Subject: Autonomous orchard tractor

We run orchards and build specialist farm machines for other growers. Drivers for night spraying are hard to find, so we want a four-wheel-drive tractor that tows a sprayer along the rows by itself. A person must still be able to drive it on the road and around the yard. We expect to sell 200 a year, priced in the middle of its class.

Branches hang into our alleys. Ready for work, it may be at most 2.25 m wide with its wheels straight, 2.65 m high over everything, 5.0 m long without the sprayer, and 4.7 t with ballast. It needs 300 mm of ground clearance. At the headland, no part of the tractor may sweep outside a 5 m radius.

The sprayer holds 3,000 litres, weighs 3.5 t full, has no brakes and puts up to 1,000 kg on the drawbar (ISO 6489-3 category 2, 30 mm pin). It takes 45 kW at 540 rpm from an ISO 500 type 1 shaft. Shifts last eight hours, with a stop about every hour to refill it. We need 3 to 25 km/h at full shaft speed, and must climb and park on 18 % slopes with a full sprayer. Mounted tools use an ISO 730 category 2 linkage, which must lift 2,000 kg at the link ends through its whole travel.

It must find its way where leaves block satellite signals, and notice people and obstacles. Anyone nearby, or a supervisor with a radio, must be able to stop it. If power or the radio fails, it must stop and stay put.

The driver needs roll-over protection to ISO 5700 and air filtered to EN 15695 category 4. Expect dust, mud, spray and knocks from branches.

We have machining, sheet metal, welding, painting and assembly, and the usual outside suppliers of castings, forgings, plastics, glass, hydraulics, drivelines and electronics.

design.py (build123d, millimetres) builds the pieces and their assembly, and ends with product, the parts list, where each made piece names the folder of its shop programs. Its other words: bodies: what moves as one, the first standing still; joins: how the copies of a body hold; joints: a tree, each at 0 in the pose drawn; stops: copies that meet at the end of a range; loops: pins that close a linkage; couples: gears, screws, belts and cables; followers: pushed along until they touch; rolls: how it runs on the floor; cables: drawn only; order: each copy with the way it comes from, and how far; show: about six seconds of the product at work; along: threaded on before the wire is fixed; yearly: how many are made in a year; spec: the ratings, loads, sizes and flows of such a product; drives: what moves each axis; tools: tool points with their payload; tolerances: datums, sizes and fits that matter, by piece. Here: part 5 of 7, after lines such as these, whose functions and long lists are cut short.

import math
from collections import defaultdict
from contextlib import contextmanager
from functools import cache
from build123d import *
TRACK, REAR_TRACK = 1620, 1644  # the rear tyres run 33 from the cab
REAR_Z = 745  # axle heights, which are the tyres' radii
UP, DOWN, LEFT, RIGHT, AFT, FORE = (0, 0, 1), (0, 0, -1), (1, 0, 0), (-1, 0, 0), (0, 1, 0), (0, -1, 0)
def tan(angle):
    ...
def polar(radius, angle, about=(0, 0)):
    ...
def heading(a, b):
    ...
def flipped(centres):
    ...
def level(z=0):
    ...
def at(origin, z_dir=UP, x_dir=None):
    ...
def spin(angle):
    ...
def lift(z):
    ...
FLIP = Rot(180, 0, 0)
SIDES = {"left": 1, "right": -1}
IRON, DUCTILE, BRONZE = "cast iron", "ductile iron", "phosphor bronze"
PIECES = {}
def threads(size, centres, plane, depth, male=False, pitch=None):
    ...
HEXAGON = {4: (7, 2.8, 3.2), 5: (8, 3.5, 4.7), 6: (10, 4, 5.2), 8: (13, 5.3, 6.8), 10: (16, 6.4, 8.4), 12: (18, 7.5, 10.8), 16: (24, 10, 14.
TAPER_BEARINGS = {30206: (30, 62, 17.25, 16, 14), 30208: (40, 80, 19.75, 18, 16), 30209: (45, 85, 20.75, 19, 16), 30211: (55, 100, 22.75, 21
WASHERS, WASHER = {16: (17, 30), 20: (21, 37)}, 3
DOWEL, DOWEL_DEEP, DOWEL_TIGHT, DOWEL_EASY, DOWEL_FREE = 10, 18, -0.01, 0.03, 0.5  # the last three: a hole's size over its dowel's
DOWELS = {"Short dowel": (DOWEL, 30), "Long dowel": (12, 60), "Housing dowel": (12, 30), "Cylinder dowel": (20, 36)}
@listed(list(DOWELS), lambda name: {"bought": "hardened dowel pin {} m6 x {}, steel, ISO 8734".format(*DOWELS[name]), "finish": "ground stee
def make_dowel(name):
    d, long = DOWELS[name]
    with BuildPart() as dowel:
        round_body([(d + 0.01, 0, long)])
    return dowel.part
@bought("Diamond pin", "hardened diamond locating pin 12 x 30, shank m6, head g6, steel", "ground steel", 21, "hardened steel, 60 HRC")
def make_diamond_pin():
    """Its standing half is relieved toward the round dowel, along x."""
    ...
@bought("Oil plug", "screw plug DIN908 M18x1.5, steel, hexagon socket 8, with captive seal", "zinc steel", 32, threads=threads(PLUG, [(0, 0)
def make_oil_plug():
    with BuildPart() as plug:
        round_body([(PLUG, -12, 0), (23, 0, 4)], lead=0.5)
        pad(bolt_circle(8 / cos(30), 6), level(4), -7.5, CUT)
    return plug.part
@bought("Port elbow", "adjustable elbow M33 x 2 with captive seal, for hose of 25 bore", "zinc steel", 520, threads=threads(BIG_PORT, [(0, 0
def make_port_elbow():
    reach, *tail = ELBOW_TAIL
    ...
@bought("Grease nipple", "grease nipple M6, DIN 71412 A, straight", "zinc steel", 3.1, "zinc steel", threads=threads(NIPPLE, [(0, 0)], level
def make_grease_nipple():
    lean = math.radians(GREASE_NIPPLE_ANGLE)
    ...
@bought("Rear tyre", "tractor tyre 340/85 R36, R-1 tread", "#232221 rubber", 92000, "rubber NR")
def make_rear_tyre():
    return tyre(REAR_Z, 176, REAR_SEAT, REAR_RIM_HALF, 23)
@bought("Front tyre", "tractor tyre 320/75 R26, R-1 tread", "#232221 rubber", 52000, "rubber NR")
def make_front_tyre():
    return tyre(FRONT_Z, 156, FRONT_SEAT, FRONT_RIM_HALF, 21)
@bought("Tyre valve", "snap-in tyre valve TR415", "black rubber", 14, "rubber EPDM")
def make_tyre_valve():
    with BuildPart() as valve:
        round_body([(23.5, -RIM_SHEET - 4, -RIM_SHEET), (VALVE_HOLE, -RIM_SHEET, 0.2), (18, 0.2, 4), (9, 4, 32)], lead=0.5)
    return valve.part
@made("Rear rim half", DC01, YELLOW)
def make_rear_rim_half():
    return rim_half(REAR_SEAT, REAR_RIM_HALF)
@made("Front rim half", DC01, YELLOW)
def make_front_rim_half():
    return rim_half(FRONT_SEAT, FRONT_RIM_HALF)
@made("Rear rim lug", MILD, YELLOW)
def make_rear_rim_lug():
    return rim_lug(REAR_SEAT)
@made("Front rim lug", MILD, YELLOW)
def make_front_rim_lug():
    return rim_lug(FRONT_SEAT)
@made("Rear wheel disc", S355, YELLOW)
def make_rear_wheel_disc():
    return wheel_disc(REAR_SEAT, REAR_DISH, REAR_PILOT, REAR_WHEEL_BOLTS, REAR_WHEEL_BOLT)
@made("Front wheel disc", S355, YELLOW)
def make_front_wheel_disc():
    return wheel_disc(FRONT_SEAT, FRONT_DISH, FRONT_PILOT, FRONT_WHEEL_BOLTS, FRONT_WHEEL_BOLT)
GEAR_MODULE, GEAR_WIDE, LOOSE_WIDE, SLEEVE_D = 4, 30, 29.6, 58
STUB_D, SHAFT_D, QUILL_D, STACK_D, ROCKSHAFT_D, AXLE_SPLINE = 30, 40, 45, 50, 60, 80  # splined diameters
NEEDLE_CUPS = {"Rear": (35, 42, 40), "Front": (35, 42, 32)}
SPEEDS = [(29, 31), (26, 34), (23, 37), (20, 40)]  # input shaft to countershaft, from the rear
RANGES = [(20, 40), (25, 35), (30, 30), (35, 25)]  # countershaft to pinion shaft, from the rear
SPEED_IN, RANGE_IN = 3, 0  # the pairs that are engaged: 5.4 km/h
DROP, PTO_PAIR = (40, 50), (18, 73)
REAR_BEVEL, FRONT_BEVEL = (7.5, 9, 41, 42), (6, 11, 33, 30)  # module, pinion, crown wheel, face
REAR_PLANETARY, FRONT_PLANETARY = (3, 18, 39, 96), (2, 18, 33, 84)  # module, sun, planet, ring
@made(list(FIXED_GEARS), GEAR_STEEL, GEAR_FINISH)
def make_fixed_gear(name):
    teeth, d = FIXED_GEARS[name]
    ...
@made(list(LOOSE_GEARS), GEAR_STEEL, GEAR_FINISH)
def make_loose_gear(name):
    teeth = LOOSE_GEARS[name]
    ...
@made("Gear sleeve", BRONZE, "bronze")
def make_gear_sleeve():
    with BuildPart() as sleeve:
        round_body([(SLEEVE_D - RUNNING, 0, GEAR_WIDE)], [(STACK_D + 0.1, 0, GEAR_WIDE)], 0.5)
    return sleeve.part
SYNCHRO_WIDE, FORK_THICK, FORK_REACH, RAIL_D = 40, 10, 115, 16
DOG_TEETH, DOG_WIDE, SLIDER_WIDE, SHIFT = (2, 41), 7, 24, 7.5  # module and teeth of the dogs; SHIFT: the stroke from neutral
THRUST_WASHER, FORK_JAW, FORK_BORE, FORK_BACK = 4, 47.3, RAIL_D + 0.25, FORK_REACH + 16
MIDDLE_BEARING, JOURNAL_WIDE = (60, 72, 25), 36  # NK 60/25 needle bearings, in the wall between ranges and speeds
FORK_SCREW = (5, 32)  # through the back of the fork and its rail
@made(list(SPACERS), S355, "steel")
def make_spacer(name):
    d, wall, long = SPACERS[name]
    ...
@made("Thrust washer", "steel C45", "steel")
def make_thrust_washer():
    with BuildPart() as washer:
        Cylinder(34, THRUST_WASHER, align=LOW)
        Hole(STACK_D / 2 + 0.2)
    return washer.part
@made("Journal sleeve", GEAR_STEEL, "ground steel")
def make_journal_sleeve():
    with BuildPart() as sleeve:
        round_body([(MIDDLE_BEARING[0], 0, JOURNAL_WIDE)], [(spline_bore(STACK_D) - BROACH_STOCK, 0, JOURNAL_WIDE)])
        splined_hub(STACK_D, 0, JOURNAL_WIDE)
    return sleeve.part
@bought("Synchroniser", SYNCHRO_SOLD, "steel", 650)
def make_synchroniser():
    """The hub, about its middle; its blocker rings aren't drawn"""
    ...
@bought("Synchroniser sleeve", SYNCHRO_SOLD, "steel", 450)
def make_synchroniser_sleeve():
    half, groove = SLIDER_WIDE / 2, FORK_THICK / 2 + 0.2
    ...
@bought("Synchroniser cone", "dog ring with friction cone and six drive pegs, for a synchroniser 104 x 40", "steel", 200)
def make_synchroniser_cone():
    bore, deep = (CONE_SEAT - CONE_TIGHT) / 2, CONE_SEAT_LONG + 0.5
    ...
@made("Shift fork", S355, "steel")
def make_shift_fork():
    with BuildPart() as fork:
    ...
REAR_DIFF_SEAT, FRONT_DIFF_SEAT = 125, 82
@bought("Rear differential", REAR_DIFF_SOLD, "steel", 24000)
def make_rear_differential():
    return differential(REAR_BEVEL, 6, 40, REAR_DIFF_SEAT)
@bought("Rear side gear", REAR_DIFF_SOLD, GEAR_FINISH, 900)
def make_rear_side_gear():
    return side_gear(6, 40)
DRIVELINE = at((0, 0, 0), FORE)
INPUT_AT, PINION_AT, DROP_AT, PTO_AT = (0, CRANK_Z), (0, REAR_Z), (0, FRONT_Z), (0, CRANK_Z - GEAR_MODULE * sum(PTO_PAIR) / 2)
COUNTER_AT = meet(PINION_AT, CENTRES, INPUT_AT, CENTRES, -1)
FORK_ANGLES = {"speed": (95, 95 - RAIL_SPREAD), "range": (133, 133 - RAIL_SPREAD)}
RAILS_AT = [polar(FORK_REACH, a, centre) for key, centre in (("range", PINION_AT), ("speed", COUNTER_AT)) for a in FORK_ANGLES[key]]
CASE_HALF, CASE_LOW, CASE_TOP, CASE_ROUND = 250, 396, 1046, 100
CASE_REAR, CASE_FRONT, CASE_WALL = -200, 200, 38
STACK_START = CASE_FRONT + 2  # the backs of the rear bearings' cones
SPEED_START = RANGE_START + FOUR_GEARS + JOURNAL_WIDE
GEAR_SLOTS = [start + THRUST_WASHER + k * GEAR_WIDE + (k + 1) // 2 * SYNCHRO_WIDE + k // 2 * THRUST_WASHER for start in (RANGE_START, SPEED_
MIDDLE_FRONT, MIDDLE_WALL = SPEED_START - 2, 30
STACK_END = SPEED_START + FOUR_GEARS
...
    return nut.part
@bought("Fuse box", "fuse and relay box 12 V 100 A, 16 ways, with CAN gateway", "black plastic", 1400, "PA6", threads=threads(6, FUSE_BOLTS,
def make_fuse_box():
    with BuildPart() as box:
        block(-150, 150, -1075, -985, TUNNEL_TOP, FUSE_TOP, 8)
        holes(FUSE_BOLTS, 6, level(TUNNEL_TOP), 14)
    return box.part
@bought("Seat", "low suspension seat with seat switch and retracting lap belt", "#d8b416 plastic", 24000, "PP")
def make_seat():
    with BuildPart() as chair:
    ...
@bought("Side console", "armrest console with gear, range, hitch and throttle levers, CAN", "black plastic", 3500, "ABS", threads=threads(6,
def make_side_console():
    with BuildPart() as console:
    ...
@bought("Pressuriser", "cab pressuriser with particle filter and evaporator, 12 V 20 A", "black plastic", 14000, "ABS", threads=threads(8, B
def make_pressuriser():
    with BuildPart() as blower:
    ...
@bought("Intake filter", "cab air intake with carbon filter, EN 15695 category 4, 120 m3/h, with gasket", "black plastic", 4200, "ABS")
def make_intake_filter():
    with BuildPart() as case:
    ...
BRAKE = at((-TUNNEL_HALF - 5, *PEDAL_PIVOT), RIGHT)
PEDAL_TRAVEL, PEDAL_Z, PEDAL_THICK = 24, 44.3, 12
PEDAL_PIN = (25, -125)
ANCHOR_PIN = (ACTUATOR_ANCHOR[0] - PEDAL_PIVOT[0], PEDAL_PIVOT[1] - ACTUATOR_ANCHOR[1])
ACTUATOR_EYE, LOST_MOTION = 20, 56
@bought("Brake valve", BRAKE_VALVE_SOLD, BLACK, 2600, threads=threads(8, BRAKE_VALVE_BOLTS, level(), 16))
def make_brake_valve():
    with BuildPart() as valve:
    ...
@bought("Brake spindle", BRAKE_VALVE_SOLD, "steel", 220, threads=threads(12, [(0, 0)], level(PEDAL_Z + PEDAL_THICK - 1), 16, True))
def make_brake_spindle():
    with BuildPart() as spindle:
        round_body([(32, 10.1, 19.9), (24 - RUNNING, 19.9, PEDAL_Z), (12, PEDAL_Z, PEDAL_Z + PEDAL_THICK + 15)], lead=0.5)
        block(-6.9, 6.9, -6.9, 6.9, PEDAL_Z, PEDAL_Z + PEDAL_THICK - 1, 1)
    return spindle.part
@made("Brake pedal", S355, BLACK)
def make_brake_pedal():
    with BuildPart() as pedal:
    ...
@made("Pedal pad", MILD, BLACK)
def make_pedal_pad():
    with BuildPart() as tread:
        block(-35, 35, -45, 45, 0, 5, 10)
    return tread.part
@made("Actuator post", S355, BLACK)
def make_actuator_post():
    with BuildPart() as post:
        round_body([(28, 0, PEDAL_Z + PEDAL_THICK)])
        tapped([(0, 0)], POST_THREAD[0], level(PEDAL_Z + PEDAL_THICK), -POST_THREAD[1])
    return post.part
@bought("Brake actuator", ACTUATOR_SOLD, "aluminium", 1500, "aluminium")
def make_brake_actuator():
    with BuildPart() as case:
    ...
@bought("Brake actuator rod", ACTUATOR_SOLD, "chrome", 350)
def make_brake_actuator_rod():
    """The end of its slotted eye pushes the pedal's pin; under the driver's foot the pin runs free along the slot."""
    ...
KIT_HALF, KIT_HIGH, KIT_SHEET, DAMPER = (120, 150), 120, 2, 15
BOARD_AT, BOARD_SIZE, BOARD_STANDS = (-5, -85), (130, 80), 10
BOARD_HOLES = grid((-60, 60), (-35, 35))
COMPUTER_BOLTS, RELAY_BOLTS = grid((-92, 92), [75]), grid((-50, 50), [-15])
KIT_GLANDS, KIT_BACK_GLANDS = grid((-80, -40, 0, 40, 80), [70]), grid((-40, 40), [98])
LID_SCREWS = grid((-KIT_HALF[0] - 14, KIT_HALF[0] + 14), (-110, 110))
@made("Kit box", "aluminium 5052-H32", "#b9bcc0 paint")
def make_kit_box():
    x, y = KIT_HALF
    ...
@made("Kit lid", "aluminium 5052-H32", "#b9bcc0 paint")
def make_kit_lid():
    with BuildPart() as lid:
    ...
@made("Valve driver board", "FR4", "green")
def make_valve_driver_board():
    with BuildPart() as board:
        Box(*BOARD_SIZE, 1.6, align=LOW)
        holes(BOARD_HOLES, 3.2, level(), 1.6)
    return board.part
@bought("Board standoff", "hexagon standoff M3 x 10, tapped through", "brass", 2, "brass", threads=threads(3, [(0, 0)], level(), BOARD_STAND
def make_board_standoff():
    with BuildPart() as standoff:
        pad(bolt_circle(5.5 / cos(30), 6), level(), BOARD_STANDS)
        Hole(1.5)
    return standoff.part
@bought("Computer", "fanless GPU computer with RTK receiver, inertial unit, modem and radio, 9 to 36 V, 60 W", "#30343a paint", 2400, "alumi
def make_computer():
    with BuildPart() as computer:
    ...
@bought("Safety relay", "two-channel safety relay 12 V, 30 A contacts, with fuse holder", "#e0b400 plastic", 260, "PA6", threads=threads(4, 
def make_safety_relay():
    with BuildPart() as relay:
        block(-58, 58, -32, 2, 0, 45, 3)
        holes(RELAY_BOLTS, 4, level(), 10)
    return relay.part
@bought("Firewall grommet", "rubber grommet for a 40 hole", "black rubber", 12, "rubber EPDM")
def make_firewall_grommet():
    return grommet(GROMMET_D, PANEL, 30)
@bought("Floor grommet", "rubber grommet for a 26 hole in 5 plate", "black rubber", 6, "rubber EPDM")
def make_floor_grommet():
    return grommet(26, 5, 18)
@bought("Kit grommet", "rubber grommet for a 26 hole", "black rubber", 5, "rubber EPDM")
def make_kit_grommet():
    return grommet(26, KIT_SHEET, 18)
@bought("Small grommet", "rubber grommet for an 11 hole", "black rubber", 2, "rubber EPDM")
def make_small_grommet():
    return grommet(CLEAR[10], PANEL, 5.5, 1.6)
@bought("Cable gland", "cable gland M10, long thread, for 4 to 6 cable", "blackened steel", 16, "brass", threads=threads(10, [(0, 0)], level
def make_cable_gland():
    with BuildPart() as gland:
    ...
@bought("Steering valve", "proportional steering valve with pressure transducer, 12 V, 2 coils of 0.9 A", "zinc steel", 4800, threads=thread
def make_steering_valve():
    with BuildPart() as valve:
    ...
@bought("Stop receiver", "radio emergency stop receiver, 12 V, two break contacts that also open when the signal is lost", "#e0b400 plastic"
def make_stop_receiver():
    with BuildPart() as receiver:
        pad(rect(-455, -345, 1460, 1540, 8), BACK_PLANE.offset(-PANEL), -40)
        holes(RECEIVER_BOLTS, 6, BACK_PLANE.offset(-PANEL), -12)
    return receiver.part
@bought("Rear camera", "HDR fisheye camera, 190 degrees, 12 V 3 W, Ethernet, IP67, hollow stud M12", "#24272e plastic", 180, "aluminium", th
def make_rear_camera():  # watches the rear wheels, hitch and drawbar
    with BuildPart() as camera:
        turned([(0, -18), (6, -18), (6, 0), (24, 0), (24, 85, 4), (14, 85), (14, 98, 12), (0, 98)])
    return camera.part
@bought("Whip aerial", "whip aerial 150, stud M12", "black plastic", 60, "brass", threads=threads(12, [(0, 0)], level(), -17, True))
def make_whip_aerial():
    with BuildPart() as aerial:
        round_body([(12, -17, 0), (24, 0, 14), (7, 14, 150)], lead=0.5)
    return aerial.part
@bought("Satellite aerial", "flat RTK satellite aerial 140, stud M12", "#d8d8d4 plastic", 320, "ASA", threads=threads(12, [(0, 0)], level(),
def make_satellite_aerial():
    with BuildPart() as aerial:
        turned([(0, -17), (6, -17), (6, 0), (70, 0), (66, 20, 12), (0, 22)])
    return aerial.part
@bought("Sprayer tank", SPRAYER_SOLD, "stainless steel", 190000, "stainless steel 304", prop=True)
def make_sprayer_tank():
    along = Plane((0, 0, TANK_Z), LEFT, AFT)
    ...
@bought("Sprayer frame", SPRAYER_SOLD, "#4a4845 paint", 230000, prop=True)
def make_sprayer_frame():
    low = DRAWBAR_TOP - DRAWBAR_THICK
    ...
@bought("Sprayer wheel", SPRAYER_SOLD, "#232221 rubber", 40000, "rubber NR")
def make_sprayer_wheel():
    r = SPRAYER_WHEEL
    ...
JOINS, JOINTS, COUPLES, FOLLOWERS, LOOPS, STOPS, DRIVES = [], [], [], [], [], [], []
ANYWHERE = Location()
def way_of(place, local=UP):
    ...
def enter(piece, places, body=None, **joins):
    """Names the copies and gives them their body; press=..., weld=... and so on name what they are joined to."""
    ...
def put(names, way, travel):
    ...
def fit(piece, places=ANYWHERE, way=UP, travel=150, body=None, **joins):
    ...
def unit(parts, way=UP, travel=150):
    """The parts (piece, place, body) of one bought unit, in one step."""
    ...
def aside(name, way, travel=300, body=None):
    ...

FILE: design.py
def standard(name, **entry):
    PIECES[name] = entry
    return name


def bolts(size, length, face, centres=((0, 0),), body=None, way=None):
    """Hexagon bolts whose heads bear on the face's z = 0. All go in with thread locker, which also seals those that reach into oil, and the housings' flanges with liquid gasket; neither is listed"""
    piece = standard(f"Bolt M{size}x{length}", bought=f"ISO4017 M{size}x{length}")
    return fit(piece, [face * Pos(*c) for c in centres], way or way_of(face), length + 2, body)


def cap_screws(size, length, face, centres):
    piece = standard(f"Cap screw M{size}x{length}", bought=f"ISO4762 M{size}x{length}")
    fit(piece, [face * Pos(*c) for c in centres], way_of(face), length + 2)


def nuts(size, face, centres=((0, 0),), way=None, **joins):
    piece = standard(f"Nut M{size}", bought=f"ISO4032 M{size}")
    fit(piece, [face * Pos(*c) for c in centres], way or way_of(face), 2 * size, **joins)


def through(size, length, face, centres, grip):
    bolts(size, length, face, centres)
    nuts(size, face * lift(-grip) * FLIP, flipped(centres))


def bolts_on_washers(size, length, face, centres, body=None):
    fit(standard(f"Washer M{size}", bought=f"ISO7089 M{size}"), [face * Pos(*c) for c in centres], way_of(face), 20, body)
    bolts(size, length, face * lift(WASHER), centres, body)


def end_washer(face, body=None):
    fit("End washer", face, way_of(face), 50, body)
    bolts(20, 40, face * lift(END_WASHER), body=body)


def pivot(d, length, size, seat_face, body=None, way=None):
    """A shoulder screw whose shoulder stands on the face; it is the next stock length with shims"""
    piece = standard(f"Shoulder screw {d}x{round(length)}", bought=f"shoulder screw {d} x {length}, M{size}, grade 12.9", finish="blackened steel", material="steel", threads=threads(size, [(0, 0)], level(-length), -1.4 * size, True))
    return fit(piece, seat_face * lift(length), way or way_of(seat_face), length + 1.5 * size, body)


def bearing_ring(number, which):
    sold_as = "tapered roller bearing, cup and cone, ISO 355, {} x {} x {}".format(*TAPER_BEARINGS[number])
    return standard(f"Bearing {number} {which}", bought=sold_as, finish="ground steel", material="bearing steel 100Cr6")


def bearing(number, place, way, housing, axle, bodies, travel=150):
    """A taper roller bearing with its cup's back at the place; bodies are those of the cup and of the cone. The shims that set its end play aren't drawn"""
    cup = enter(bearing_ring(number, "cup"), place, bodies[0], press=housing)
    put(cup + enter(bearing_ring(number, "cone"), place, bodies[1], press=axle), way, travel)


def press_cup(number, place, housing, travel=150):
    fit(bearing_ring(number, "cup"), place, way_of(place), travel, press=housing)


def press_cone(number, place, axle, body=None, travel=150):
    fit(bearing_ring(number, "cone"), place, way_of(place, DOWN), travel, body, press=axle)


RINGS = {"Seal": ("rotary shaft seal", "black rubber", "rubber NBR"), "Bush": ("perforated wrapped bronze bush", "bronze", BRONZE), "Dry bush": ("PTFE-lined bronze bush", "bronze", BRONZE), "Needle cup": ("drawn cup needle bearing", "ground steel", "bearing steel 100Cr6"), "Needle bearing": ("needle roller bearing without inner ring", "ground steel", "bearing steel 100Cr6"), "Damper": ("sleeved rubber mount", "black rubber", "rubber NR")}


def ring(kind, bore, d, wide):
    sold_as, finish, material = RINGS[kind]
    return standard(f"{kind} {bore}x{d}x{wide}", bought=f"{sold_as} {bore} x {d} x {wide}", finish=finish, material=material)


def hinge(name, on, place, **more):
    """A hinge about the place's z, for the body of the same name."""
    JOINTS.append({"name": name, "type": "hinge", "on": on, "moves": name, "at": place.position, "axis": way_of(place), **more})


def slide(name, on, place, **more):
    """A slide along the place's x, for the body of the same name."""
    JOINTS.append({"name": name, "type": "slide", "on": on, "moves": name, "at": place.position, "axis": way_of(place, LEFT), **more})


def couple(follows, drive, ratio, between, **more):
    COUPLES.append({"follows": follows, "drive": drive, "ratio": ratio, "between": between, **more})


def loop(a, b, place):
    LOOPS.append({"between": [a, b], "at": place.position, "axis": way_of(place)})


def meshing(angle, teeth, centres):
    """The angle at which a gear meshes with one that stands at the given angle."""
    line = heading(*centres)
    return line + 180 + 180 / teeth[1] - (angle - line) * teeth[0] / teeth[1]


def on_shaft(centre, z=0, angle=0):
    return DRIVELINE * Pos(*centre, z) * spin(angle)


def reduction(stage):
    return 1 + stage[3] / stage[1]


COUNTER_ANGLE = meshing(0, SPEEDS[SPEED_IN], (INPUT_AT, COUNTER_AT))
PINION_ANGLE = meshing(COUNTER_ANGLE, RANGES[RANGE_IN], (COUNTER_AT, PINION_AT))
DROP_ANGLE = meshing(PINION_ANGLE, DROP, (PINION_AT, DROP_AT))
PTO_ANGLE = meshing(0, PTO_PAIR, (INPUT_AT, PTO_AT))
REAR_CROWN_ANGLE = meshing(PINION_ANGLE, REAR_BEVEL[1:3], ((0, 0), (1, 0)))
FRONT_CROWN_ANGLE = meshing(-DROP_ANGLE, FRONT_BEVEL[1:3], ((0, 0), (1, 0)))
REAR_AXLE = {s: at((0, 0, REAR_Z), (s, 0, 0)) for s in SIDES.values()}
REAR_HUB_ANGLE = {s: (s * REAR_CROWN_ANGLE % 20 + 20) / reduction(REAR_PLANETARY) for s in SIDES.values()}
KNUCKLE = {s: FRONT_AXLE * Pos(s * KINGPIN, 0) * spin(STEER[s]) for s in SIDES.values()}
FRONT_HUB = {s: KNUCKLE[s] * at((0, 0, 0), (s, 0, 0), (0, s, 0)) for s in SIDES.values()}
REAR_DIFF_CUPS = {s: REAR_AXLE[s] * lift(REAR_DIFF_SEAT + MIDDLING) * FLIP for s in SIDES.values()}
FRONT_DIFF_CUPS = {s: FRONT_AXLE * at((s * (FRONT_DIFF_SEAT + MIDDLING), 0, 0), (-s, 0, 0)) for s in SIDES.values()}
FRONT_HUB_ANGLE = {1: 18, -1: 37}
REAR_BRAKE = {s: REAR_AXLE[s] * spin(90 - 90 * s) for s in SIDES.values()}  # each with its port on top
SPEED_SENSOR = on_shaft(DROP_AT, PLATE_FRONT) * PICK_UP_FACE.location
SUCTION, RETURN = at((CASE_HALF, *SUCTION_AT), LEFT, FORE), Pos(*RETURN_AT, CASE_TOP)


def planets(end, stage, frame, angle, z, pin_z, carrier, wheel, ring_gear, way):
    """Three planets on needle cups and pins in a carrier that stands at the angle."""
    bore, d, wide = NEEDLE_CUPS[end]
    names = []
    for k, centre in enumerate(planet_pins(stage)):
        axis, body = frame * spin(angle) * Pos(*centre), f"{wheel} planet {k + 1}"
        fit(f"{end} planet pin", axis * lift(pin_z), way, press=carrier)
        names.append(fit(f"{end} planet", axis * lift(z) * spin((angle + 120 * k) * (1 - stage[3] / stage[2]) - angle), way, body=body))
        fit(ring("Needle cup", bore, d, wide), axis * lift(z + 0.5), way, body=body, press=names[-1])
        hinge(body, wheel, axis * lift(z))
        couple(body, wheel, -stage[3] / stage[2], [names[-1], ring_gear], planet=True)
    return names[0]


def differential_unit(end, frame, on, way, cups):
    """Its plates lock by the load, with no control."""
    body = f"{end.lower()} differential"
    sides = [(f"{end} side gear", frame * Rot(90 - 90 * s, 0, 0), f"{side} {end.lower()} half shaft") for side, s in SIDES.items()]
    with aside(body, way, 450, body):
        case, *_ = unit([(f"{end} differential", frame, body), *sides], way)
        for back in cups.values():
            press_cone(30211, back, case)
    hinge(body, on, frame)


def seated_shaft(piece, place, body, housing, bearings, teeth=None, spacer="Short spacer"):
    """The first bearing's cup is pressed into the housing. The shaft takes its spacer and gear, if it has them, and its cones on the bench press, and is then set into that cup."""
    press_cup(*bearings[0], housing, 400)
    with aside(piece.lower(), way_of(place), 480, body):
        axle = fit(piece, place)
        if teeth:
            for name, z in ((spacer, GEAR_WIDE), (f"Fixed gear {teeth}T", 0)):
                fit(name, place * lift(z), way_of(place, DOWN), 500)
        for number, back in bearings:
            press_cone(number, back, axle, travel=500)


PLATE_BEARINGS = {
    body: (number, on_shaft(centre, BOX_FRONT + deep) * FLIP)
    for body, number, centre, deep in (("input shaft", 30209, INPUT_AT, QUILL_SEAT), ("countershaft", 30208, COUNTER_AT, MEDIUM_SEAT), ("pinion shaft", 30208, PINION_AT, MEDIUM_SEAT), ("front drive", 30208, DROP_AT, MEDIUM_SEAT))
}
COVER_BEARINGS = {"crankshaft": (30206, on_shaft(INPUT_AT, COVER_FLOOR - SMALL_SEAT)), "power take-off": (30208, on_shaft(PTO_AT, COVER_FLOOR - MEDIUM_SEAT))}


def dowels(centres, z, way, housing):
    for piece, centre in zip(("Housing dowel", "Diamond pin"), centres):
        place = on_shaft(centre, z, heading(*centres)) * (ANYWHERE if way == FORE else FLIP)
        fit(piece, place * lift(-DOWELS["Housing dowel"][1] / 2), way, 30, press=housing)


def build_centre():
    case = fit("Centre housing", DRIVELINE)
    for piece, port in (("Suction elbow", SUCTION), ("Port elbow", RETURN), ("Lead-through", Pos(*LEAD_THROUGH_AT, CASE_TOP)), ("Oil plug", Pos(*DRAIN_AT, CASE_LOW) * FLIP)):
        fit(piece, port, way_of(port), 30)
    bolts(12, 35, SUCTION * lift(16), SUCTION_BOLTS)
    dowels(BOX_DOWELS, CASE_FRONT, FORE, case)
    dowels(COVER_DOWELS, CASE_REAR, AFT, case)
    seated_shaft("Countershaft", on_shaft(COUNTER_AT, STACK_START, COUNTER_ANGLE), "countershaft", case, [(30208, on_shaft(COUNTER_AT, CASE_FRONT - MEDIUM_SEAT))])
    hinge("countershaft", "chassis", on_shaft(COUNTER_AT, STACK_START))
    seated_shaft("Drop shaft", on_shaft(DROP_AT, STACK_START, DROP_ANGLE), "front drive", case, [(30206, on_shaft(DROP_AT, CASE_FRONT - SMALL_SEAT)), PLATE_BEARINGS["front drive"]], DROP[1])
    hinge("front drive", "chassis", on_shaft(DROP_AT, STACK_START))
    place = on_shaft(INPUT_AT, CASE_FRONT)
    unit([("Wet clutch", place, "chassis"), ("Wet clutch hub", place, "crankshaft"), ("Wet clutch drum", place, "crankshaft")], FORE)
    bolts(10, 25, DRIVELINE * lift(CASE_FRONT + COLLAR_EAR), PTO_CLUTCH_BOLTS)
    fit("PTO core shaft", on_shaft(INPUT_AT, CORE_START), FORE, body="crankshaft")
    for piece, centre, angle, body, teeth, spacer in (("PTO drive shaft", INPUT_AT, 0, "crankshaft", PTO_PAIR[0], "Short spacer"), ("PTO shaft", PTO_AT, PTO_ANGLE, "power take-off", PTO_PAIR[1], "PTO spacer")):
        seated_shaft(piece, on_shaft(centre, PTO_START, angle) * FLIP, body, case, [(30206, on_shaft(centre, CASE_REAR + SMALL_SEAT) * FLIP), COVER_BEARINGS[body]], teeth, spacer)
    hinge("power take-off", "chassis", on_shaft(PTO_AT, PTO_START))
    # The engine turns the clutch's drum at all times, and the computer switches the take-off by the clutch's valve, driving or standing: 1300 Nm at 542 rpm.
    couple("power take-off", "crankshaft", -PTO_PAIR[0] / PTO_PAIR[1], [f"Fixed gear {teeth}T-1" for teeth in PTO_PAIR[::-1]])
    with aside("rear cover", AFT, 250):
        cover = fit("Rear cover", DRIVELINE)
        for number, back in COVER_BEARINGS.values():
            press_cup(number, back, cover)
    bolts(16, 130, DRIVELINE * lift(COVER_REAR) * FLIP, flipped(COVER_BOLTS))
    fit(ring("Seal", 40, 62, 7), on_shaft(PTO_AT, COVER_REAR), AFT, press=cover)
    differential_unit("Rear", REAR_AXLE[1] * spin(REAR_CROWN_ANGLE), "chassis", LEFT, REAR_DIFF_CUPS)
    pinion = fit("Rear pinion shaft", on_shaft(PINION_AT, 0, PINION_ANGLE), FORE, body="pinion shaft")
    bearing(30211, on_shaft(PINION_AT, STACK_START - MIDDLING), FORE, case, pinion, ("chassis", "pinion shaft"), 600)
    hinge("pinion shaft", "chassis", on_shaft(PINION_AT, STACK_START))
    couple("pinion shaft", "rear differential", -REAR_BEVEL[2] / REAR_BEVEL[1], [pinion, "Rear differential-1"])
    fit("Breather", Pos(*OIL_FILLER_AT, CASE_TOP), UP, DIPSTICK + 30)  # after the differential, whose way its dipstick crosses


def build_final_drive(side, s, n):
    axle, out, inward = REAR_AXLE[s], (s, 0, 0), (-s, 0, 0)
    half, wheel = f"{side} rear half shaft", f"{side} rear wheel"
    turning, hub = axle * spin(s * REAR_CROWN_ANGLE), axle * spin(REAR_HUB_ANGLE[s])
    with aside(f"{side} brake housing", out, 150):
        housing = fit("Brake housing", REAR_BRAKE[s])
        press_cup(30211, REAR_DIFF_CUPS[s], housing)
        fit(ring("Bush", 40, 44, 20), axle * lift(151), out, press=housing)
        fit("Short dowel", [REAR_BRAKE[s] * Pos(*c, z - DOWEL_DEEP) for centres, z in ((PISTON_DOWELS, BRAKE_LEDGE), (PLATE_DOWELS, BRAKE_FLOOR)) for c in centres], out, press=housing)
    fit("Brake union", REAR_BRAKE[s] * BRAKE_PORT.location, way_of(REAR_BRAKE[s] * BRAKE_PORT.location), 30)
    with aside(f"{side} brake piston", out):
        fit("Brake piston", REAR_BRAKE[s])
        for piece, z, way in zip(O_RINGS, PISTON_RINGS.values(), (inward, out)):
            fit(piece, axle * lift(z), way, 20)
    sun = fit("Sun shaft", turning, out, 320, half)
    fit("Brake disc", turning * lift(BRAKE_FACE + 0.3), out, body=half)
    fit("Brake plate", REAR_BRAKE[s] * lift(BRAKE_FLOOR), out)
    ring_gear = fit("Rear ring gear", axle, out)
    hinge(wheel, "chassis", axle * lift(REAR_TRACK / 2))
    hinge(half, "chassis", axle * lift(160))
    with aside(f"{side} rear axle", out, body=wheel):
        trumpet = fit("Axle housing", axle, body="chassis")
        bearing(30216, axle * lift(AXLE_SEATS[0] + BIG) * FLIP, inward, trumpet, f"Rear axle shaft-{n}", ("chassis", wheel))
        bearing(30216, axle * lift(AXLE_SEATS[1] - BIG), out, trumpet, f"Rear axle shaft-{n}", ("chassis", wheel))
        fit("Rear axle shaft", hub, out, 350)
        fit(ring("Seal", 100, 140, 12), axle * lift(AXLE_END - 13), out, body="chassis", press=trumpet)
        fit("Rear hub", hub, out)
        carrier = fit("Planet carrier", hub, inward)
        for face in (hub * lift(HUB_FACE + 10), hub * lift(346) * FLIP):
            end_washer(face)
        planet = planets("Rear", REAR_PLANETARY, axle, REAR_HUB_ANGLE[s], REAR_PLANET_Z, REAR_PLANET_Z, carrier, wheel, ring_gear, inward)
    bolts(12, 120, axle * lift(RING_END + AXLE_FLANGE), FINAL_BOLTS)
    if s > 0:
        couple(half, wheel, reduction(REAR_PLANETARY), [sun, planet], planet=True)
        couple("rear differential", half, s, ["Rear differential-1", f"Rear side gear-{n}"], unit=True)
    else:
        couple(half, "rear differential", s, [f"Rear side gear-{n}", "Rear differential-1"], unit=True)
        couple(wheel, half, 1 / reduction(REAR_PLANETARY), [planet, sun], planet=True)


GEAR_SHAFTS = {"input shaft": (INPUT_AT, 0), "countershaft": (COUNTER_AT, COUNTER_ANGLE), "pinion shaft": (PINION_AT, PINION_ANGLE)}
SHIFTERS = ["low range", "high range", "high speed", "low speed"]
SHIFTED = [sum(SHIFT * (2 * (k % 2) - 1) for k in (RANGE_IN, 4 + SPEED_IN) if k // 2 == pair) for pair in range(4)]  # each fork's place, from neutral


def stack(piece, body, z):
    centre, angle = GEAR_SHAFTS[body]
    return fit(piece, on_shaft(centre, z, angle), FORE, 620, body)


def build_gears(kind, first, driving, driven):
    """Four pairs of gears from that slot on, with their two synchronisers, forks and rails."""
    (centre, angle), dog = GEAR_SHAFTS[driven], 360 / DOG_TEETH[1]
    for k in range(first, first + 4):
        z, teeth, pair, ahead = GEAR_SLOTS[k], (RANGES + SPEEDS)[k], k // 2, k % 2
        engaged = k in (RANGE_IN, 4 + SPEED_IN)
        body = driven if engaged else f"{kind} gear {k % 4 + 1}"
        if not ahead:
            for shaft_body in (driving, driven):
                stack("Thrust washer", shaft_body, z - THRUST_WASHER)
        fixed = stack(f"Fixed gear {teeth[0]}T", driving, z)
        stack("Gear sleeve", driven, z)
        in_mesh = meshing(GEAR_SHAFTS[driving][1], teeth, (GEAR_SHAFTS[driving][0], centre))
        turn = min((in_mesh + 360 * n / teeth[1] for n in range(teeth[1])), key=lambda a: abs((a - angle + dog / 2) % dog - dog / 2))  # its dogs in line with the sleeve
        with aside(f"{kind} wheel {k % 4 + 1}", FORE, 620, body):
            place = on_shaft(centre, z + 0.2, turn) * (lift(LOOSE_WIDE) * FLIP if ahead else ANYWHERE)
            loose = fit(f"Loose gear {teeth[1]}T", place)
            fit("Synchroniser cone", place * lift(LOOSE_WIDE), way_of(place), 30, press=loose)
        if engaged:
            couple(driving, driven, -teeth[1] / teeth[0], [fixed, loose])
        else:
            hinge(body, "chassis", on_shaft(centre, z))
            couple(body, driving, -teeth[0] / teeth[1], [loose, fixed])
        if not ahead:
            stack("Gear spacer", driving, z + GEAR_WIDE)
            sleeve, fork, now = f"{SHIFTERS[pair]} sleeve", f"{SHIFTERS[pair]} fork", SHIFTED[pair]
            middle, stroke = on_shaft(centre, FORKS_Z[pair], angle), [-SHIFT - now, SHIFT - now]
            with aside(f"{SHIFTERS[pair]} synchroniser", FORE, 620):
                _, slider = unit([("Synchroniser", middle, driven), ("Synchroniser sleeve", middle * lift(now), sleeve)])
                place = on_shaft(centre, FORKS_Z[pair] + now, FORK_ANGLES[kind][pair % 2])
                jaws = fit("Shift fork", place * (ANYWHERE if pair % 2 else FLIP) * lift(-FORK_THICK / 2), way_of(place, LEFT), 80, fork)
            slide(fork, "chassis", at(on_shaft(RAILS_AT[pair], CASE_FRONT).position, UP, FORE), range=stroke)
            slide(sleeve, driven, at(middle.position, UP, FORE), range=stroke)
            FOLLOWERS.append({"joint": sleeve, "between": [slider, jaws], "pushed": True})
    for shaft_body in (driving, driven):
        stack("Thrust washer", shaft_body, z + GEAR_WIDE)
    for pair, turn in enumerate(FORK_ANGLES[kind], first // 2):
        rail, fork = on_shaft(RAILS_AT[pair], SHIFTED[pair], turn), f"{SHIFTERS[pair]} fork"
        fit("Shift rail", rail * lift(RAIL_START), FORE, 620, fork)
        bolts(FORK_SCREW[0], 30, rail * at((FORK_BACK - FORK_REACH, 0, FORKS_Z[pair]), LEFT), body=fork)


def build_gearbox():
    drop = stack(f"Fixed gear {DROP[0]}T", "pinion shaft", STACK_START)
    couple("front drive", "pinion shaft", -DROP[0] / DROP[1], [f"Fixed gear {DROP[1]}T-1", drop])
    stack("End spacer", "countershaft", STACK_START)
    build_gears("range", 0, "countershaft", "pinion shaft")
    for body in ("countershaft", "pinion shaft"):
        stack("Journal sleeve", body, SPEED_START - JOURNAL_WIDE)
    box = fit("Gearbox housing", DRIVELINE, FORE, 650)
    bolts(16, 45, DRIVELINE * lift(CASE_FRONT + BOX_FLANGE), BOX_BOLTS)
    dowels(PLATE_PINS, MIDDLE_FRONT, FORE, box)
    fit(ring("Needle bearing", *MIDDLE_BEARING), [on_shaft(c, MIDDLE_FRONT - 2 - MIDDLE_BEARING[2]) for c in (COUNTER_AT, PINION_AT)], FORE, 400, press=box)
    seated_shaft("Input shaft", on_shaft(INPUT_AT, SPEED_START), "input shaft", box, [(30209, on_shaft(INPUT_AT, MIDDLE_FRONT - QUILL_SEAT))])
    hinge("input shaft", "chassis", on_shaft(INPUT_AT, SPEED_START))
    stack("Long spacer", "pinion shaft", SPEED_START)
    build_gears("speed", 4, "input shaft", "countershaft")
    # These three cones follow the gears. They are warmed to 120 C, which opens their bores by 0.045 or more, and slide onto journals that are 0.02 over, with no force.
    for axle, body in (("Input shaft-1", "input shaft"), ("Countershaft-1", "countershaft"), ("Rear pinion shaft-1", "pinion shaft")):
        press_cone(*PLATE_BEARINGS[body], axle, body)
    fit("Pinion nut", on_shaft(PINION_AT, STACK_END + TAPER_BEARINGS[30208][3]), FORE, body="pinion shaft")
    dowels(PLATE_PINS, BOX_FRONT, FORE, fit("Speed housing", DRIVELINE, FORE, 400))
    with aside("bearing plate", FORE, 150):
        plate = fit("Bearing plate", DRIVELINE)
        for number, back in PLATE_BEARINGS.values():
            press_cup(number, back, plate)
    bolts(12, 270, DRIVELINE * lift(PLATE_FRONT), [p for p in PLATE_BOLTS if p not in SUNK_BOLTS])
    bolts(12, 260, DRIVELINE * lift(PLATE_FRONT - SPOT_FACE[1]), SUNK_BOLTS)
    dowels(BELL_DOWELS, PLATE_FRONT, FORE, plate)
    for d, centre in ((QUILL_D, INPUT_AT), (SHAFT_D, DROP_AT)):
        fit(ring("Seal", d, BIG_SEAL_BORE, 7), on_shaft(centre, PLATE_FRONT - 8), FORE, press=plate)
    for name, centre, now in zip(SHIFTERS, RAILS_AT, SHIFTED):
        place, fork = on_shaft(centre, PLATE_FRONT, 30), f"{name} fork"
        cylinder = unit([("Shift cylinder", place, "chassis"), ("Shift piston", place * lift(now), fork)], FORE, 40)
        DRIVES.append({"joint": fork, "by": cylinder, "rated": 450, "peak": 480, "speed": 50})
        STOPS.extend({"joint": fork, "at": end - now, "between": cylinder} for end in (-SHIFT, SHIFT))
    fit("Reverser valve", DRIVELINE, FORE)
    bolts(10, 25, DRIVELINE * lift(PLATE_FRONT + COLLAR_EAR), COLLAR_BOLTS)
    fit("Clutch housing", DRIVELINE, FORE)
    bolts(16, 55, DRIVELINE * lift(PLATE_FRONT + BELL_FOOT), BELL_BOLTS)
    place = on_shaft(INPUT_AT, REVERSER_START)
    reverser = unit([("Reverser", place, "chassis"), ("Reverser input", place, "crankshaft"), ("Reverser output", place, "input shaft")], FORE, 620)
    hinge("crankshaft", "chassis", on_shaft(INPUT_AT, REVERSER_START + REVERSER_LONG / 2))
    couple("crankshaft", "input shaft", 1, reverser[1:], unit=True)  # forward and high are engaged
    fit("Clutch shaft", place * lift(REVERSER_LONG - SOCKET_DEEP), FORE, 400, "crankshaft")
    with aside("front bearer", [(0, -60, 0), (0, 0, -400)]):
        bearer = fit("Front cab bearer")
        nuts(16, lift(BEARER_TOP - BEARER) * FLIP, flipped(CAB_MOUNTS["front"]), weld=bearer)
    bolts(16, 45, DRIVELINE * lift(PLATE_FRONT + BEARER), BEARER_BOLTS)
    case, turning = on_shaft(DROP_AT, PLATE_FRONT), on_shaft(DROP_AT, PLATE_FRONT, DROP_ANGLE)
    unit([("Parking brake", case, "chassis"), ("Parking brake hub", turning, "front drive")], FORE)
    case, turning = case * lift(PARK_LONG), turning * lift(PARK_LONG)
    unit([("Front clutch", case, "chassis"), ("Front clutch drum", turning, "front drive"), ("Front clutch hub", turning, "front drive")], FORE)  # engaged, so drum and hub turn as one
    bolts(12, 110, case * lift(UNIT_FLANGE), PARK_HOLES)
    fit("Speed sensor", SPEED_SENSOR, RIGHT, 45)


def build_engine():
    train = {"crankshaft": on_shaft(INPUT_AT), "pump idler": on_shaft(IDLER_AT, 0, 180 / PUMP_GEAR[1]), "pump drive": on_shaft(PUMP_AT)}
    _, *gears = unit([("Engine", ANYWHERE, "chassis"), *zip(("Flywheel", "Engine gear", "Engine gear"), train.values(), train)], FORE)
    for driver, body, pair in zip(train, list(train)[1:], zip(gears[1:], gears)):
        hinge(body, "chassis", train[body] * lift(PUMP_TRAIN[0]))
        couple(body, driver, -1, list(pair))
    for hole in flipped(ENGINE_BOLTS):
        bolts(10, 35, DRIVELINE * lift(BELL_FRONT - BELL_FLANGE) * FLIP, [hole])
    fit("Bolster", way=DOWN)
    bolts(20, 90, lift(BOLSTER_UNDER) * FLIP, flipped(ENGINE_FEET))
    unit([("Hydraulic pump", PUMP_PAD.location, "chassis"), ("Pump shaft", PUMP_PAD.location, "pump drive")], [(0, -60, 0), (300, 0, 0)])
    bolts(12, 35, PUMP_PAD.location * lift(PUMP_FLANGE), PUMP_BOLTS)
    for piece, z, centres, way in (("Exhaust", HEAD_TOP, EXHAUST_BOLTS, [(0, 0, 30), (-400, 0, 0)]), ("Air cleaner", HEAD_TOP, CLEANER_BOLTS, UP), ("Cooling pack", BOLSTER_TOP, RADIATOR_BOLTS, FORE)):
        fit(piece, way=way)
        bolts(10, 25, lift(z + 10), centres)
    tray = Pos(0, BATTERY_BOLTS[0][1], BOLSTER_TOP)
    fit("Battery", tray)
    fit("Battery strap", tray, travel=250)
    bolts(10, 20, lift(BOLSTER_TOP + PANEL), BATTERY_BOLTS)
    fit("Hood buffer", [Pos(*c, BOLSTER_TOP) for c in BUFFERS])


STEER_SENSOR = FRONT_AXLE * Pos(KINGPIN, 0, STEER_SENSOR_Z)


def build_steering_sensor(knuckle):
    unit([("Steering sensor", STEER_SENSOR, "front axle"), ("Steering sensor shaft", STEER_SENSOR * spin(STEERED), knuckle)])
    fit("Steering sensor stay", STEER_SENSOR, [(0, 0, 3), (0, -150, 0)])
    bolt = standard("Stay bolt, thread lock", bought=f"ISO4017 M{STAY_BOLT}x{STAY_BOLT_LONG}")
    for z, centres in ((STEER_SENSOR_TOP, STAY_TOP_BOLTS), (YOKE_HALF - STEER_SENSOR_Z, STAY_FOOT_BOLTS)):
        fit(bolt, [STEER_SENSOR * Pos(*c, z + STAY_SHEET) for c in centres], UP, STAY_BOLT_LONG + 2)


def build_front_hub(side, s, n):
    knuckle, wheel, stub, half = f"{side} kingpin", f"{side} front wheel", f"{side} sun shaft", f"{side} front half shaft"
    frame, angle, arm = FRONT_HUB[s], FRONT_HUB_ANGLE[s], f"Axle arm-{n}"
    out, hub = way_of(frame), frame * spin(angle)
    inner = FRONT_AXLE * at((s * KINGPIN, 0, 0), (s, 0, 0), FORE) * spin(s * FRONT_CROWN_ANGLE)
    fit(ring("Seal", 30, 47, 7), inner * lift(YOKE_FLOOR - ARM_SEAL - KINGPIN), (s, 0, 0), press=arm)
    shafts = unit([("Inner half shaft", inner, half), ("Outer half shaft", frame * spin(angle * reduction(FRONT_PLANETARY)), stub)], (s, 0, 0), 700)
    ends = [KNUCKLE[s], KNUCKLE[s] * FLIP]
    for k, end in enumerate(ends):
        bearing(30206, end * lift(YOKE_HALF - KINGPIN_BACK), way_of(end), arm, f"Kingpin-{2 * n - 1 + k}", ("front axle", knuckle))
        fit(ring("Seal", *KINGPIN_SEAL), end * lift(YOKE_HALF - KINGPIN_SEAL[2] - 0.5), way_of(end), press=arm)
    fit("Grease nipple", [FRONT_AXLE * spin(90 - 90 * s) * face.location for face in YOKE_NIPPLES], (0, s, 0))
    locks = (-s * OUTER_LOCK, s * LOCK)
    hinge(knuckle, "front axle", KNUCKLE[s], range=sorted(lock - STEER[s] for lock in locks))
    hinge(wheel, knuckle, frame * lift(WHEEL_OUT))
    hinge(stub, knuckle, frame * lift(DRUM_IN))
    hinge(half, "front axle", inner)
    with aside(f"{side} knuckle", out, body=knuckle):
        casting = fit("Knuckle", frame)
        flats, head, _ = HEXAGON[LOCK_SCREW]
        for centre, lock, length in zip(LOCK_SCREWS[::s], locks, (80, 55)):
            axis, set_back = frame * Pos(*centre), (abs(centre[0]) + flats / 2) * tan(abs(lock) - OUTER_LOCK)
            nuts(LOCK_SCREW, axis * lift(DRUM_IN) * FLIP)
            STOPS.append({"joint": knuckle, "at": lock - STEER[s], "between": [bolts(LOCK_SCREW, length, axis * lift(set_back + head + 0.1) * FLIP * spin(30)), arm]})
        fit(ring("Bush", 60, 65, 25), frame * lift(DRUM_IN + KNUCKLE_SEAL[2]), way_of(frame, DOWN), press=casting)
        fit(ring("Seal", *KNUCKLE_SEAL), frame * lift(DRUM_IN), way_of(frame, DOWN), press=casting)
        fit("Short dowel", [frame * Pos(*c, HUB_SEATS[1] - RING_DOWEL_DEEP) for c in RING_DOWELS], out, press=casting)
        with aside(f"{side} hub", out, body=wheel):
            shell = fit("Front hub", hub)
            bearing(30216, frame * lift(HUB_SEATS[0] + BIG) * FLIP, way_of(frame, DOWN), shell, casting, (wheel, knuckle))
            bearing(30216, frame * lift(HUB_SEATS[1] - BIG), out, shell, casting, (wheel, knuckle))
            fit(ring("Seal", 100, 140, 12), frame * lift(DRUM_OUT + 1.5), way_of(frame, DOWN), press=shell)
        fit("Ring carrier", frame * lift(HUB_SEATS[1]), out)
        cap_screws(10, 30, frame * lift(HUB_SEATS[1] + 9.5), RING_CARRIER_BOLTS)
        ring_gear = fit("Front ring gear", frame * lift(FRONT_HUB_FACE - 3.7), out)
    for end in ends:
        fit("Kingpin", end, way_of(end), 60, knuckle)
    top = KNUCKLE[s] * lift(EAR_HALF + KINGPIN_FLANGE)
    fit(f"{side.capitalize()} steering arm", top, body=knuckle)
    bolts(12, 55, top * lift(ARM_PLATE), KINGPIN_BOLTS, knuckle)
    fit("Long dowel", [top * Pos(*c, ARM_PLATE) * FLIP for c in ARM_DOWELS], body=knuckle, press=casting)
    bolts(12, 35, ends[1] * lift(EAR_HALF + KINGPIN_FLANGE), KINGPIN_BOLTS, knuckle)
    if s > 0:
        build_steering_sensor(knuckle)
    with aside(f"{side} planet carrier", out, body=wheel):
        cap = fit("Hub cap", hub)
        fit("Oil plug", hub * Pos(*OIL_PLUG_AT, CAP_END), out, 30)
        planet = planets("Front", FRONT_PLANETARY, frame, angle, FRONT_PLANET_Z, FRONT_PLANET_Z, cap, wheel, ring_gear, way_of(frame, DOWN))
    for hole in CAP_SCREWS:
        bolts(8, 30, hub * lift(FRONT_HUB_FACE - FRONT_HUB_FLANGE) * FLIP, [hole], wheel)
    couple(half, "front differential", s, [f"Front side gear-{n}", "Front differential-1"], unit=True)
    couple(stub, half, 1, shafts[::-1], unit=True)
    couple(wheel, stub, 1 / reduction(FRONT_PLANETARY), [planet, shafts[1]], planet=True)

def build_front_axle():
    with aside("front drive shaft", FORE, 60, "front drive"):
        tube = fit("Front drive tube", on_shaft(DROP_AT, PROP_START + 45))
        fit("Shaft socket", on_shaft(DROP_AT, PROP_START, DROP_ANGLE), AFT, weld=tube)
        fit("Shaft socket", on_shaft(DROP_AT, PROP_END, DROP_ANGLE) * FLIP, FORE, weld=tube)
    aft, fore = FRONT_AXLE * at((0, 0, 0), AFT), FRONT_AXLE * at((0, 0, 0), FORE)
    hinge("front axle", "chassis", fore, range=[-ROCK, ROCK], holds_by="load")  # it rocks freely, and the ground sets it
    with aside("front axle", [(0, -46, 0), (0, 0, -500)], body="front axle"):
        centre = fit("Axle centre", FRONT_AXLE)
        differential_unit("Front", FRONT_AXLE * at((0, 0, 0), LEFT, FORE) * spin(FRONT_CROWN_ANGLE), "front axle", LEFT, FRONT_DIFF_CUPS)
        for n, s in enumerate(SIDES.values(), 1):
            outward = FRONT_AXLE * at((0, 0, 0), (s, 0, 0))
            with aside(f"axle arm {n}", (s, 0, 0), 150):
                axle_arm = fit("Axle arm", FRONT_AXLE * spin(90 - 90 * s))
                press_cup(30211, FRONT_DIFF_CUPS[s], axle_arm)
            STOPS.append({"joint": "front axle", "at": s * ROCK, "between": [axle_arm, "Bolster-1"]})
            for hole in ARM_BOLTS:
                bolts(12, 40, outward * lift(ARM_FLANGE), [hole])
        with aside("front pinion", AFT):
            cover = fit("Pinion cover", aft)
            bearing(30208, aft * lift(PINION_SEATS[0] + MEDIUM) * FLIP, FORE, cover, "Front pinion-1", ("front axle", "front drive"))
            pinion = fit("Front pinion", aft * spin(-DROP_ANGLE), FORE, 250, "front drive")
            bearing(30208, aft * lift(PINION_SEATS[1] - MEDIUM), AFT, cover, pinion, ("front axle", "front drive"))
            fit("Pinion nut", aft * lift(PINION_SEATS[1]), AFT, body="front drive")
            fit(ring("Seal", 30, 80, 10), aft * lift(242), AFT, press=cover)
        couple("front differential", "front drive", FRONT_BEVEL[1] / FRONT_BEVEL[2], ["Front differential-1", pinion])
        fit("Front journal", fore, FORE)
        fit("Oil plug", fore * lift(FRONT_PIVOT + PIVOT_WIDE), FORE, 30)
        for face in (aft, fore):
            bolts(10, 30, face * lift(BOSS_FACE + JOURNAL_FLANGE), JOURNAL_BOLTS)
        fit("Cylinder dowel", [FRONT_AXLE * Pos(*c, RAM_PAD + RAM_FOOT) * FLIP for c in RAM_DOWELS], press=centre)
        ram = FRONT_AXLE * Pos(RAM_SHIFT, RAM_Y, RAM_Z)
        cylinder = unit([("Steering cylinder", FRONT_AXLE, "front axle"), ("Steering ram", ram, "steering ram")])
        slide("steering ram", "front axle", ram)
        DRIVES.append({"joint": "left kingpin", "by": cylinder, "rated": 2500, "peak": 3000, "speed": 30})
        bolts(16, 35, FRONT_AXLE * lift(RAM_PAD + RAM_FOOT), RAM_BOLTS)
        for n, (side, s) in enumerate(SIDES.items(), 1):
            build_front_hub(side, s, n)
            inner, outer, body = (RAM_SHIFT + s * RAM_HALF, RAM_Y), arm_end(s, STEER[s]), f"{side} track rod"
            with aside(body, AFT, 150, body):
                rod = fit("Track rod", FRONT_AXLE * Pos(*inner, ROD_Z) * spin(heading(inner, outer)))
                fit(ring("Dry bush", ROD_SCREW[0], EYE_BUSH, EYE_THICK), [FRONT_AXLE * Pos(*end, ROD_Z) for end in (inner, outer)], press=rod)
            eyes = [FRONT_AXLE * Pos(*end, EAR_HALF + KINGPIN_FLANGE) for end in (inner, outer)]
            pivot(*ROD_SCREW, eyes[0] * FLIP, "steering ram")
            pivot(*ROD_SCREW, eyes[1] * FLIP, f"{side} kingpin")
            hinge(body, "steering ram", eyes[0])
            loop(body, f"{side} kingpin", eyes[1])
        for y, way in ((-FRONT_PIVOT, FORE), (REAR_PIVOT + PIVOT_WIDE, AFT)):
            with aside(f"pivot at {y}", way, 100):
                support = fit("Pivot block", fore * lift(-y))
                fit(ring("Bush", 100, 105, 50), fore * lift(-y), way, press=support)
                nipple = fore * lift(-y) * PIVOT_NIPPLE.location
                fit("Grease nipple", nipple, way_of(nipple))
    bolts(20, 80, lift(BOLSTER_UNDER - PIVOT_EAR) * FLIP, flipped(PIVOT_HOLES))


HITCH_SENSOR = at((ARM_PLANE, *polar(ARM_SENSOR, LIFTED, ROCKSHAFT_AT)), RIGHT) * spin(90 - LIFTED)


def lift_eye(s, centre):
    return at((s * (ROD_PLANE + HITCH_PLATE / 2), *centre), LEFT) * spin(heading(LINK_PIVOT, RAM_TOP))


def hitch_pin(inner_face, body):
    fit("Hitch pin", inner_face * lift(HITCH_PLATE) * FLIP, way_of(inner_face), 60, body)
    end_washer(inner_face * FLIP, body)


def build_hitch():
    def sideways(s, inner, centre=(0, 0), angle=0):
        """The place of a plate whose inner face is so far from the middle."""
        return at((inner if s > 0 else -inner - HITCH_PLATE, *centre), LEFT) * spin(angle)

    fit("Drawbar", lift(DRAWBAR_TOP), DOWN)
    bolts(20, 80, lift(DRAWBAR_TOP - DRAWBAR_THICK) * FLIP, DRAWBAR_BOLTS)
    outside = -TOP_LINK_GAP / 2 - SHIELD_PLATE
    with aside("shaft shield", AFT):
        plate = fit("Shield plate", DRIVELINE * lift(-SHIELD_Y))
        shield = fit("PTO shield", way=AFT, weld=plate)
        fit("Top link lug", [Pos(TOP_LINK_GAP / 2, 0), Pos(outside, 0)], weld=plate)
    bolts(16, 35, DRIVELINE * lift(-SHIELD_Y) * FLIP, flipped(SHIELD_BOLTS))
    link = fit("Top link", at((0, *TOP_LINK_AT), LEFT), body="top link")
    pivot(25, TOP_LINK_GAP + 2 * SHIELD_PLATE, 20, at((outside, *TOP_LINK_AT), LEFT))
    nuts(20, at((outside, *TOP_LINK_AT), RIGHT))
    hinge("top link", "chassis", at((0, *TOP_LINK_AT), LEFT), range=[0, 95], holds_by="hand")
    STOPS.append({"joint": "top link", "at": 0, "between": [link, shield]})
    for s in SIDES.values():
        if s < 0:
            fit("Draft shaft", at((0, *LINK_PIVOT), LEFT), RIGHT, 100)
        with aside(f"hitch plate at {s * COVER_HALF}", (s, 0, 0), 100):
            cheek = fit("Hitch plate", sideways(s, COVER_HALF))
            fit("Sway block", at((CHEEK if s > 0 else -CHEEK - SWAY_BLOCK, 0, 0), LEFT), (s, 0, 0), weld=cheek)
        bolts(20, 50, at((s * (COVER_HALF + HITCH_PLATE), 0, 0), (s, 0, 0)), [(y, s * z) for y, z in HITCH_BOLTS])
        fit(ring("Bush", 60, 65, 25), sideways(s, COVER_HALF, ROCKSHAFT_AT), (s, 0, 0), press=cheek)
    fit("Rockshaft", at((0, *ROCKSHAFT_AT), LEFT) * spin(LIFTED), LEFT, 550, "hitch")
    hinge("hitch", "chassis", at((0, *ROCKSHAFT_AT), LEFT), range=[a - LIFTED for a in LIFT_RANGE])
    for side, s in SIDES.items():
        out, face = (s, 0, 0), lambda x, centre: at((s * x, *centre), (s, 0, 0))
        link, rod, barrel, ram = (f"{side} {name}" for name in ("lower link", "lift rod", "lift cylinder", "lift ram"))
        fit("Arm spacer", face(ARM_PLANE - ARM_SPACER, ROCKSHAFT_AT), out, body="hitch")
        fit("Lift arm", sideways(s, ARM_PLANE, ROCKSHAFT_AT, LIFTED), out, body="hitch")
        end_washer(face(ROCKSHAFT_HALF, ROCKSHAFT_AT), "hitch")
        with aside(link, out, 150, link):
            place = face(LAND_PLANE - LINK_STEP, LINK_PIVOT) * spin(s * heading(LINK_PIVOT, ROD_FOOT))
            bar = fit("Lower link", place)
            for end, centre in LINK_EYES.items():
                put(enter(f"{end} ball race", place * Pos(centre), press=bar) + enter(f"{end} ball", place * Pos(centre)), out, 60)
            fit("Lift rod", face(ROD_PLANE + HITCH_PLATE / 2, ARM_TIP) * spin(s * heading(ARM_TIP, ROD_FOOT)), out, body=rod)
            hitch_pin(face(LAND_PLANE, ROD_FOOT), link)
        foot, eye = lift_eye(s, LINK_PIVOT), lift_eye(s, RAM_TOP)
        cylinder = unit([("Lift cylinder", foot, barrel), ("Lift ram", eye, ram)], out)
        end_washer(face(DRAFT_HALF, LINK_PIVOT))
        for centre in (RAM_TOP, ARM_TIP):
            hitch_pin(face(ARM_PLANE, centre), "hitch")
        hinge(link, "chassis", at((s * PIVOT_BALL_X, *LINK_PIVOT), LEFT))
        hinge(rod, "hitch", sideways(s, ROD_PLANE, ARM_TIP))
        hinge(barrel, "chassis", foot)
        slide(ram, barrel, eye)
        loop(rod, link, sideways(s, LAND_PLANE + HITCH_PLATE, ROD_FOOT))
        loop(ram, "hitch", eye)
    fit("Angle sensor", HITCH_SENSOR, RIGHT, 30, "hitch")
    DRIVES.append({"joint": "hitch", "by": cylinder, "rated": 9000, "peak": 9500, "speed": 30})


def build_cab_floor():
    floor = fit("Cab floor")
    fit("Cab deck", way=AFT, weld=floor)
    fit("Dash", weld=floor)
    fit("Floor grommet", Pos(*FLOOR_LEAD, DECK_Z), snap=floor)
    fit("Fuse box", way=LEFT, travel=400)
    bolts(6, 16, lift(DECK_Z) * FLIP, flipped(FUSE_BOLTS))
    fit("Actuator post", BRAKE * Pos(*ANCHOR_PIN), RIGHT, weld=floor)
    dash = DASH_PLANE.location
    unit([("Steering unit", dash, "chassis"), ("Steering wheel", dash, "steering wheel")], way_of(dash))
    hinge("steering wheel", "chassis", dash * lift(COLUMN_HIGH))
    through(8, 20, dash * lift(8), COLUMN_BOLTS, 8 + PANEL)
    for piece, centre in (("Stop button", STOP_BUTTON_AT), ("Key switch", KEY_AT)):
        fit(piece, dash * Pos(*centre), way_of(dash), 50)
        fit("Switch nut", dash * Pos(*centre, -PANEL) * FLIP, way_of(dash, DOWN), 50)
    unit([("Brake valve", BRAKE, "chassis"), ("Brake spindle", BRAKE, "brake pedal")], RIGHT)
    bolts(8, 20, BRAKE * lift(-5) * FLIP, BRAKE_VALVE_BOLTS)
    face = BRAKE * lift(PEDAL_Z + PEDAL_THICK)
    with aside("brake pedal", RIGHT, 60, "brake pedal"):
        pedal = fit("Brake pedal", BRAKE * lift(PEDAL_Z))
        fit("Pedal pad", BRAKE * at((50.1, -205, PEDAL_Z + 10), LEFT), AFT, weld=pedal)
    nuts(12, face, body="brake pedal")
    eyes = [face * Pos(*c, ACTUATOR_EYE / 2 + 0.2) * spin(heading(ANCHOR_PIN, PEDAL_PIN)) for c in (ANCHOR_PIN, PEDAL_PIN)]
    actuator = unit([("Brake actuator", eyes[0], "brake actuator"), ("Brake actuator rod", eyes[1], "brake actuator rod")], RIGHT)
    pivot(10, 20.4, 8, face * Pos(*ANCHOR_PIN))
    pivot(10, 20.4, 8, face * Pos(*PEDAL_PIN), "brake pedal")
    hinge("brake pedal", "chassis", BRAKE * FLIP, range=[0, PEDAL_TRAVEL])
    hinge("brake actuator", "chassis", eyes[0])
    slide("brake actuator rod", "brake actuator", eyes[1])
    loop("brake actuator rod", "brake pedal", eyes[1])
    DRIVES.append({"joint": "brake pedal", "by": actuator, "rated": 65, "peak": 72, "speed": 50})
    fit("Seat")
    nuts(10, lift(TUNNEL_TOP + 6), SEAT_BOLTS)
    bolts(10, 25, lift(DECK_Z) * FLIP, flipped(SEAT_BOLTS))
    fit("Side console")
    bolts(6, 16, lift(DECK_Z) * FLIP, flipped(CONSOLE_BOLTS))


KIT = Pos(*KIT_AT, TUNNEL_TOP + DAMPER)
BOARD = KIT * Pos(*BOARD_AT, KIT_SHEET + BOARD_STANDS)


def build_kit_box():
    fit(ring("Damper", 6, 20, DAMPER), [KIT * Pos(*c, -DAMPER) for c in KIT_FEET])
    with aside("kit box", UP):
        box = fit("Kit box", KIT)
        for s, glands in ((-1, KIT_GLANDS), (1, KIT_BACK_GLANDS)):
            fit("Kit grommet", [KIT * at((x, s * (KIT_HALF[1] - KIT_SHEET), z), (0, s, 0)) for x, z in glands], (0, s, 0), 20, snap=box)
        fit("Board standoff", [BOARD * Pos(*c, -BOARD_STANDS) for c in BOARD_HOLES])
        cap_screws(3, 6, KIT * Pos(*BOARD_AT) * FLIP, BOARD_HOLES)
        fit("Valve driver board", BOARD)
        cap_screws(3, 6, BOARD * lift(1.6), BOARD_HOLES)
        for piece, centres in (("Computer", COMPUTER_BOLTS), ("Safety relay", RELAY_BOLTS)):
            fit(piece, KIT * lift(KIT_SHEET))
            bolts(4, 10, KIT * FLIP, flipped(centres))
    through(6, 30, KIT * lift(KIT_SHEET), KIT_FEET, KIT_SHEET + DAMPER + 5)
    fit("Kit lid", KIT * lift(KIT_HIGH))
    through(4, 10, KIT * lift(KIT_HIGH + KIT_SHEET), LID_SCREWS, 2 * KIT_SHEET)


def other_side(plane, thick=0):
    """The place on the right of a flat piece that lies on this plane on the left."""
    across = lambda v: Vector(-v.X, v.Y, v.Z)
    return Location(Plane(across(plane.offset(thick).origin), across(plane.x_dir), -across(plane.z_dir)))


def glaze(name, panel, s=1):
    plane = WINDOWS[name][1]
    for piece, thick in (("glass", GLASS), ("gasket", 8)):
        fit(f"{name} {piece}", plane.location if s > 0 else other_side(plane, thick), (s * plane.z_dir.X, plane.z_dir.Y, plane.z_dir.Z), 20, glue=panel)


def door_pins(s):
    return [Pos(s * DOOR_HINGE[0], DOOR_HINGE[1], z) for z in DOOR_HINGES_Z]


WIPER = SCREEN_PLANE.location * Pos(*WIPER_AT)
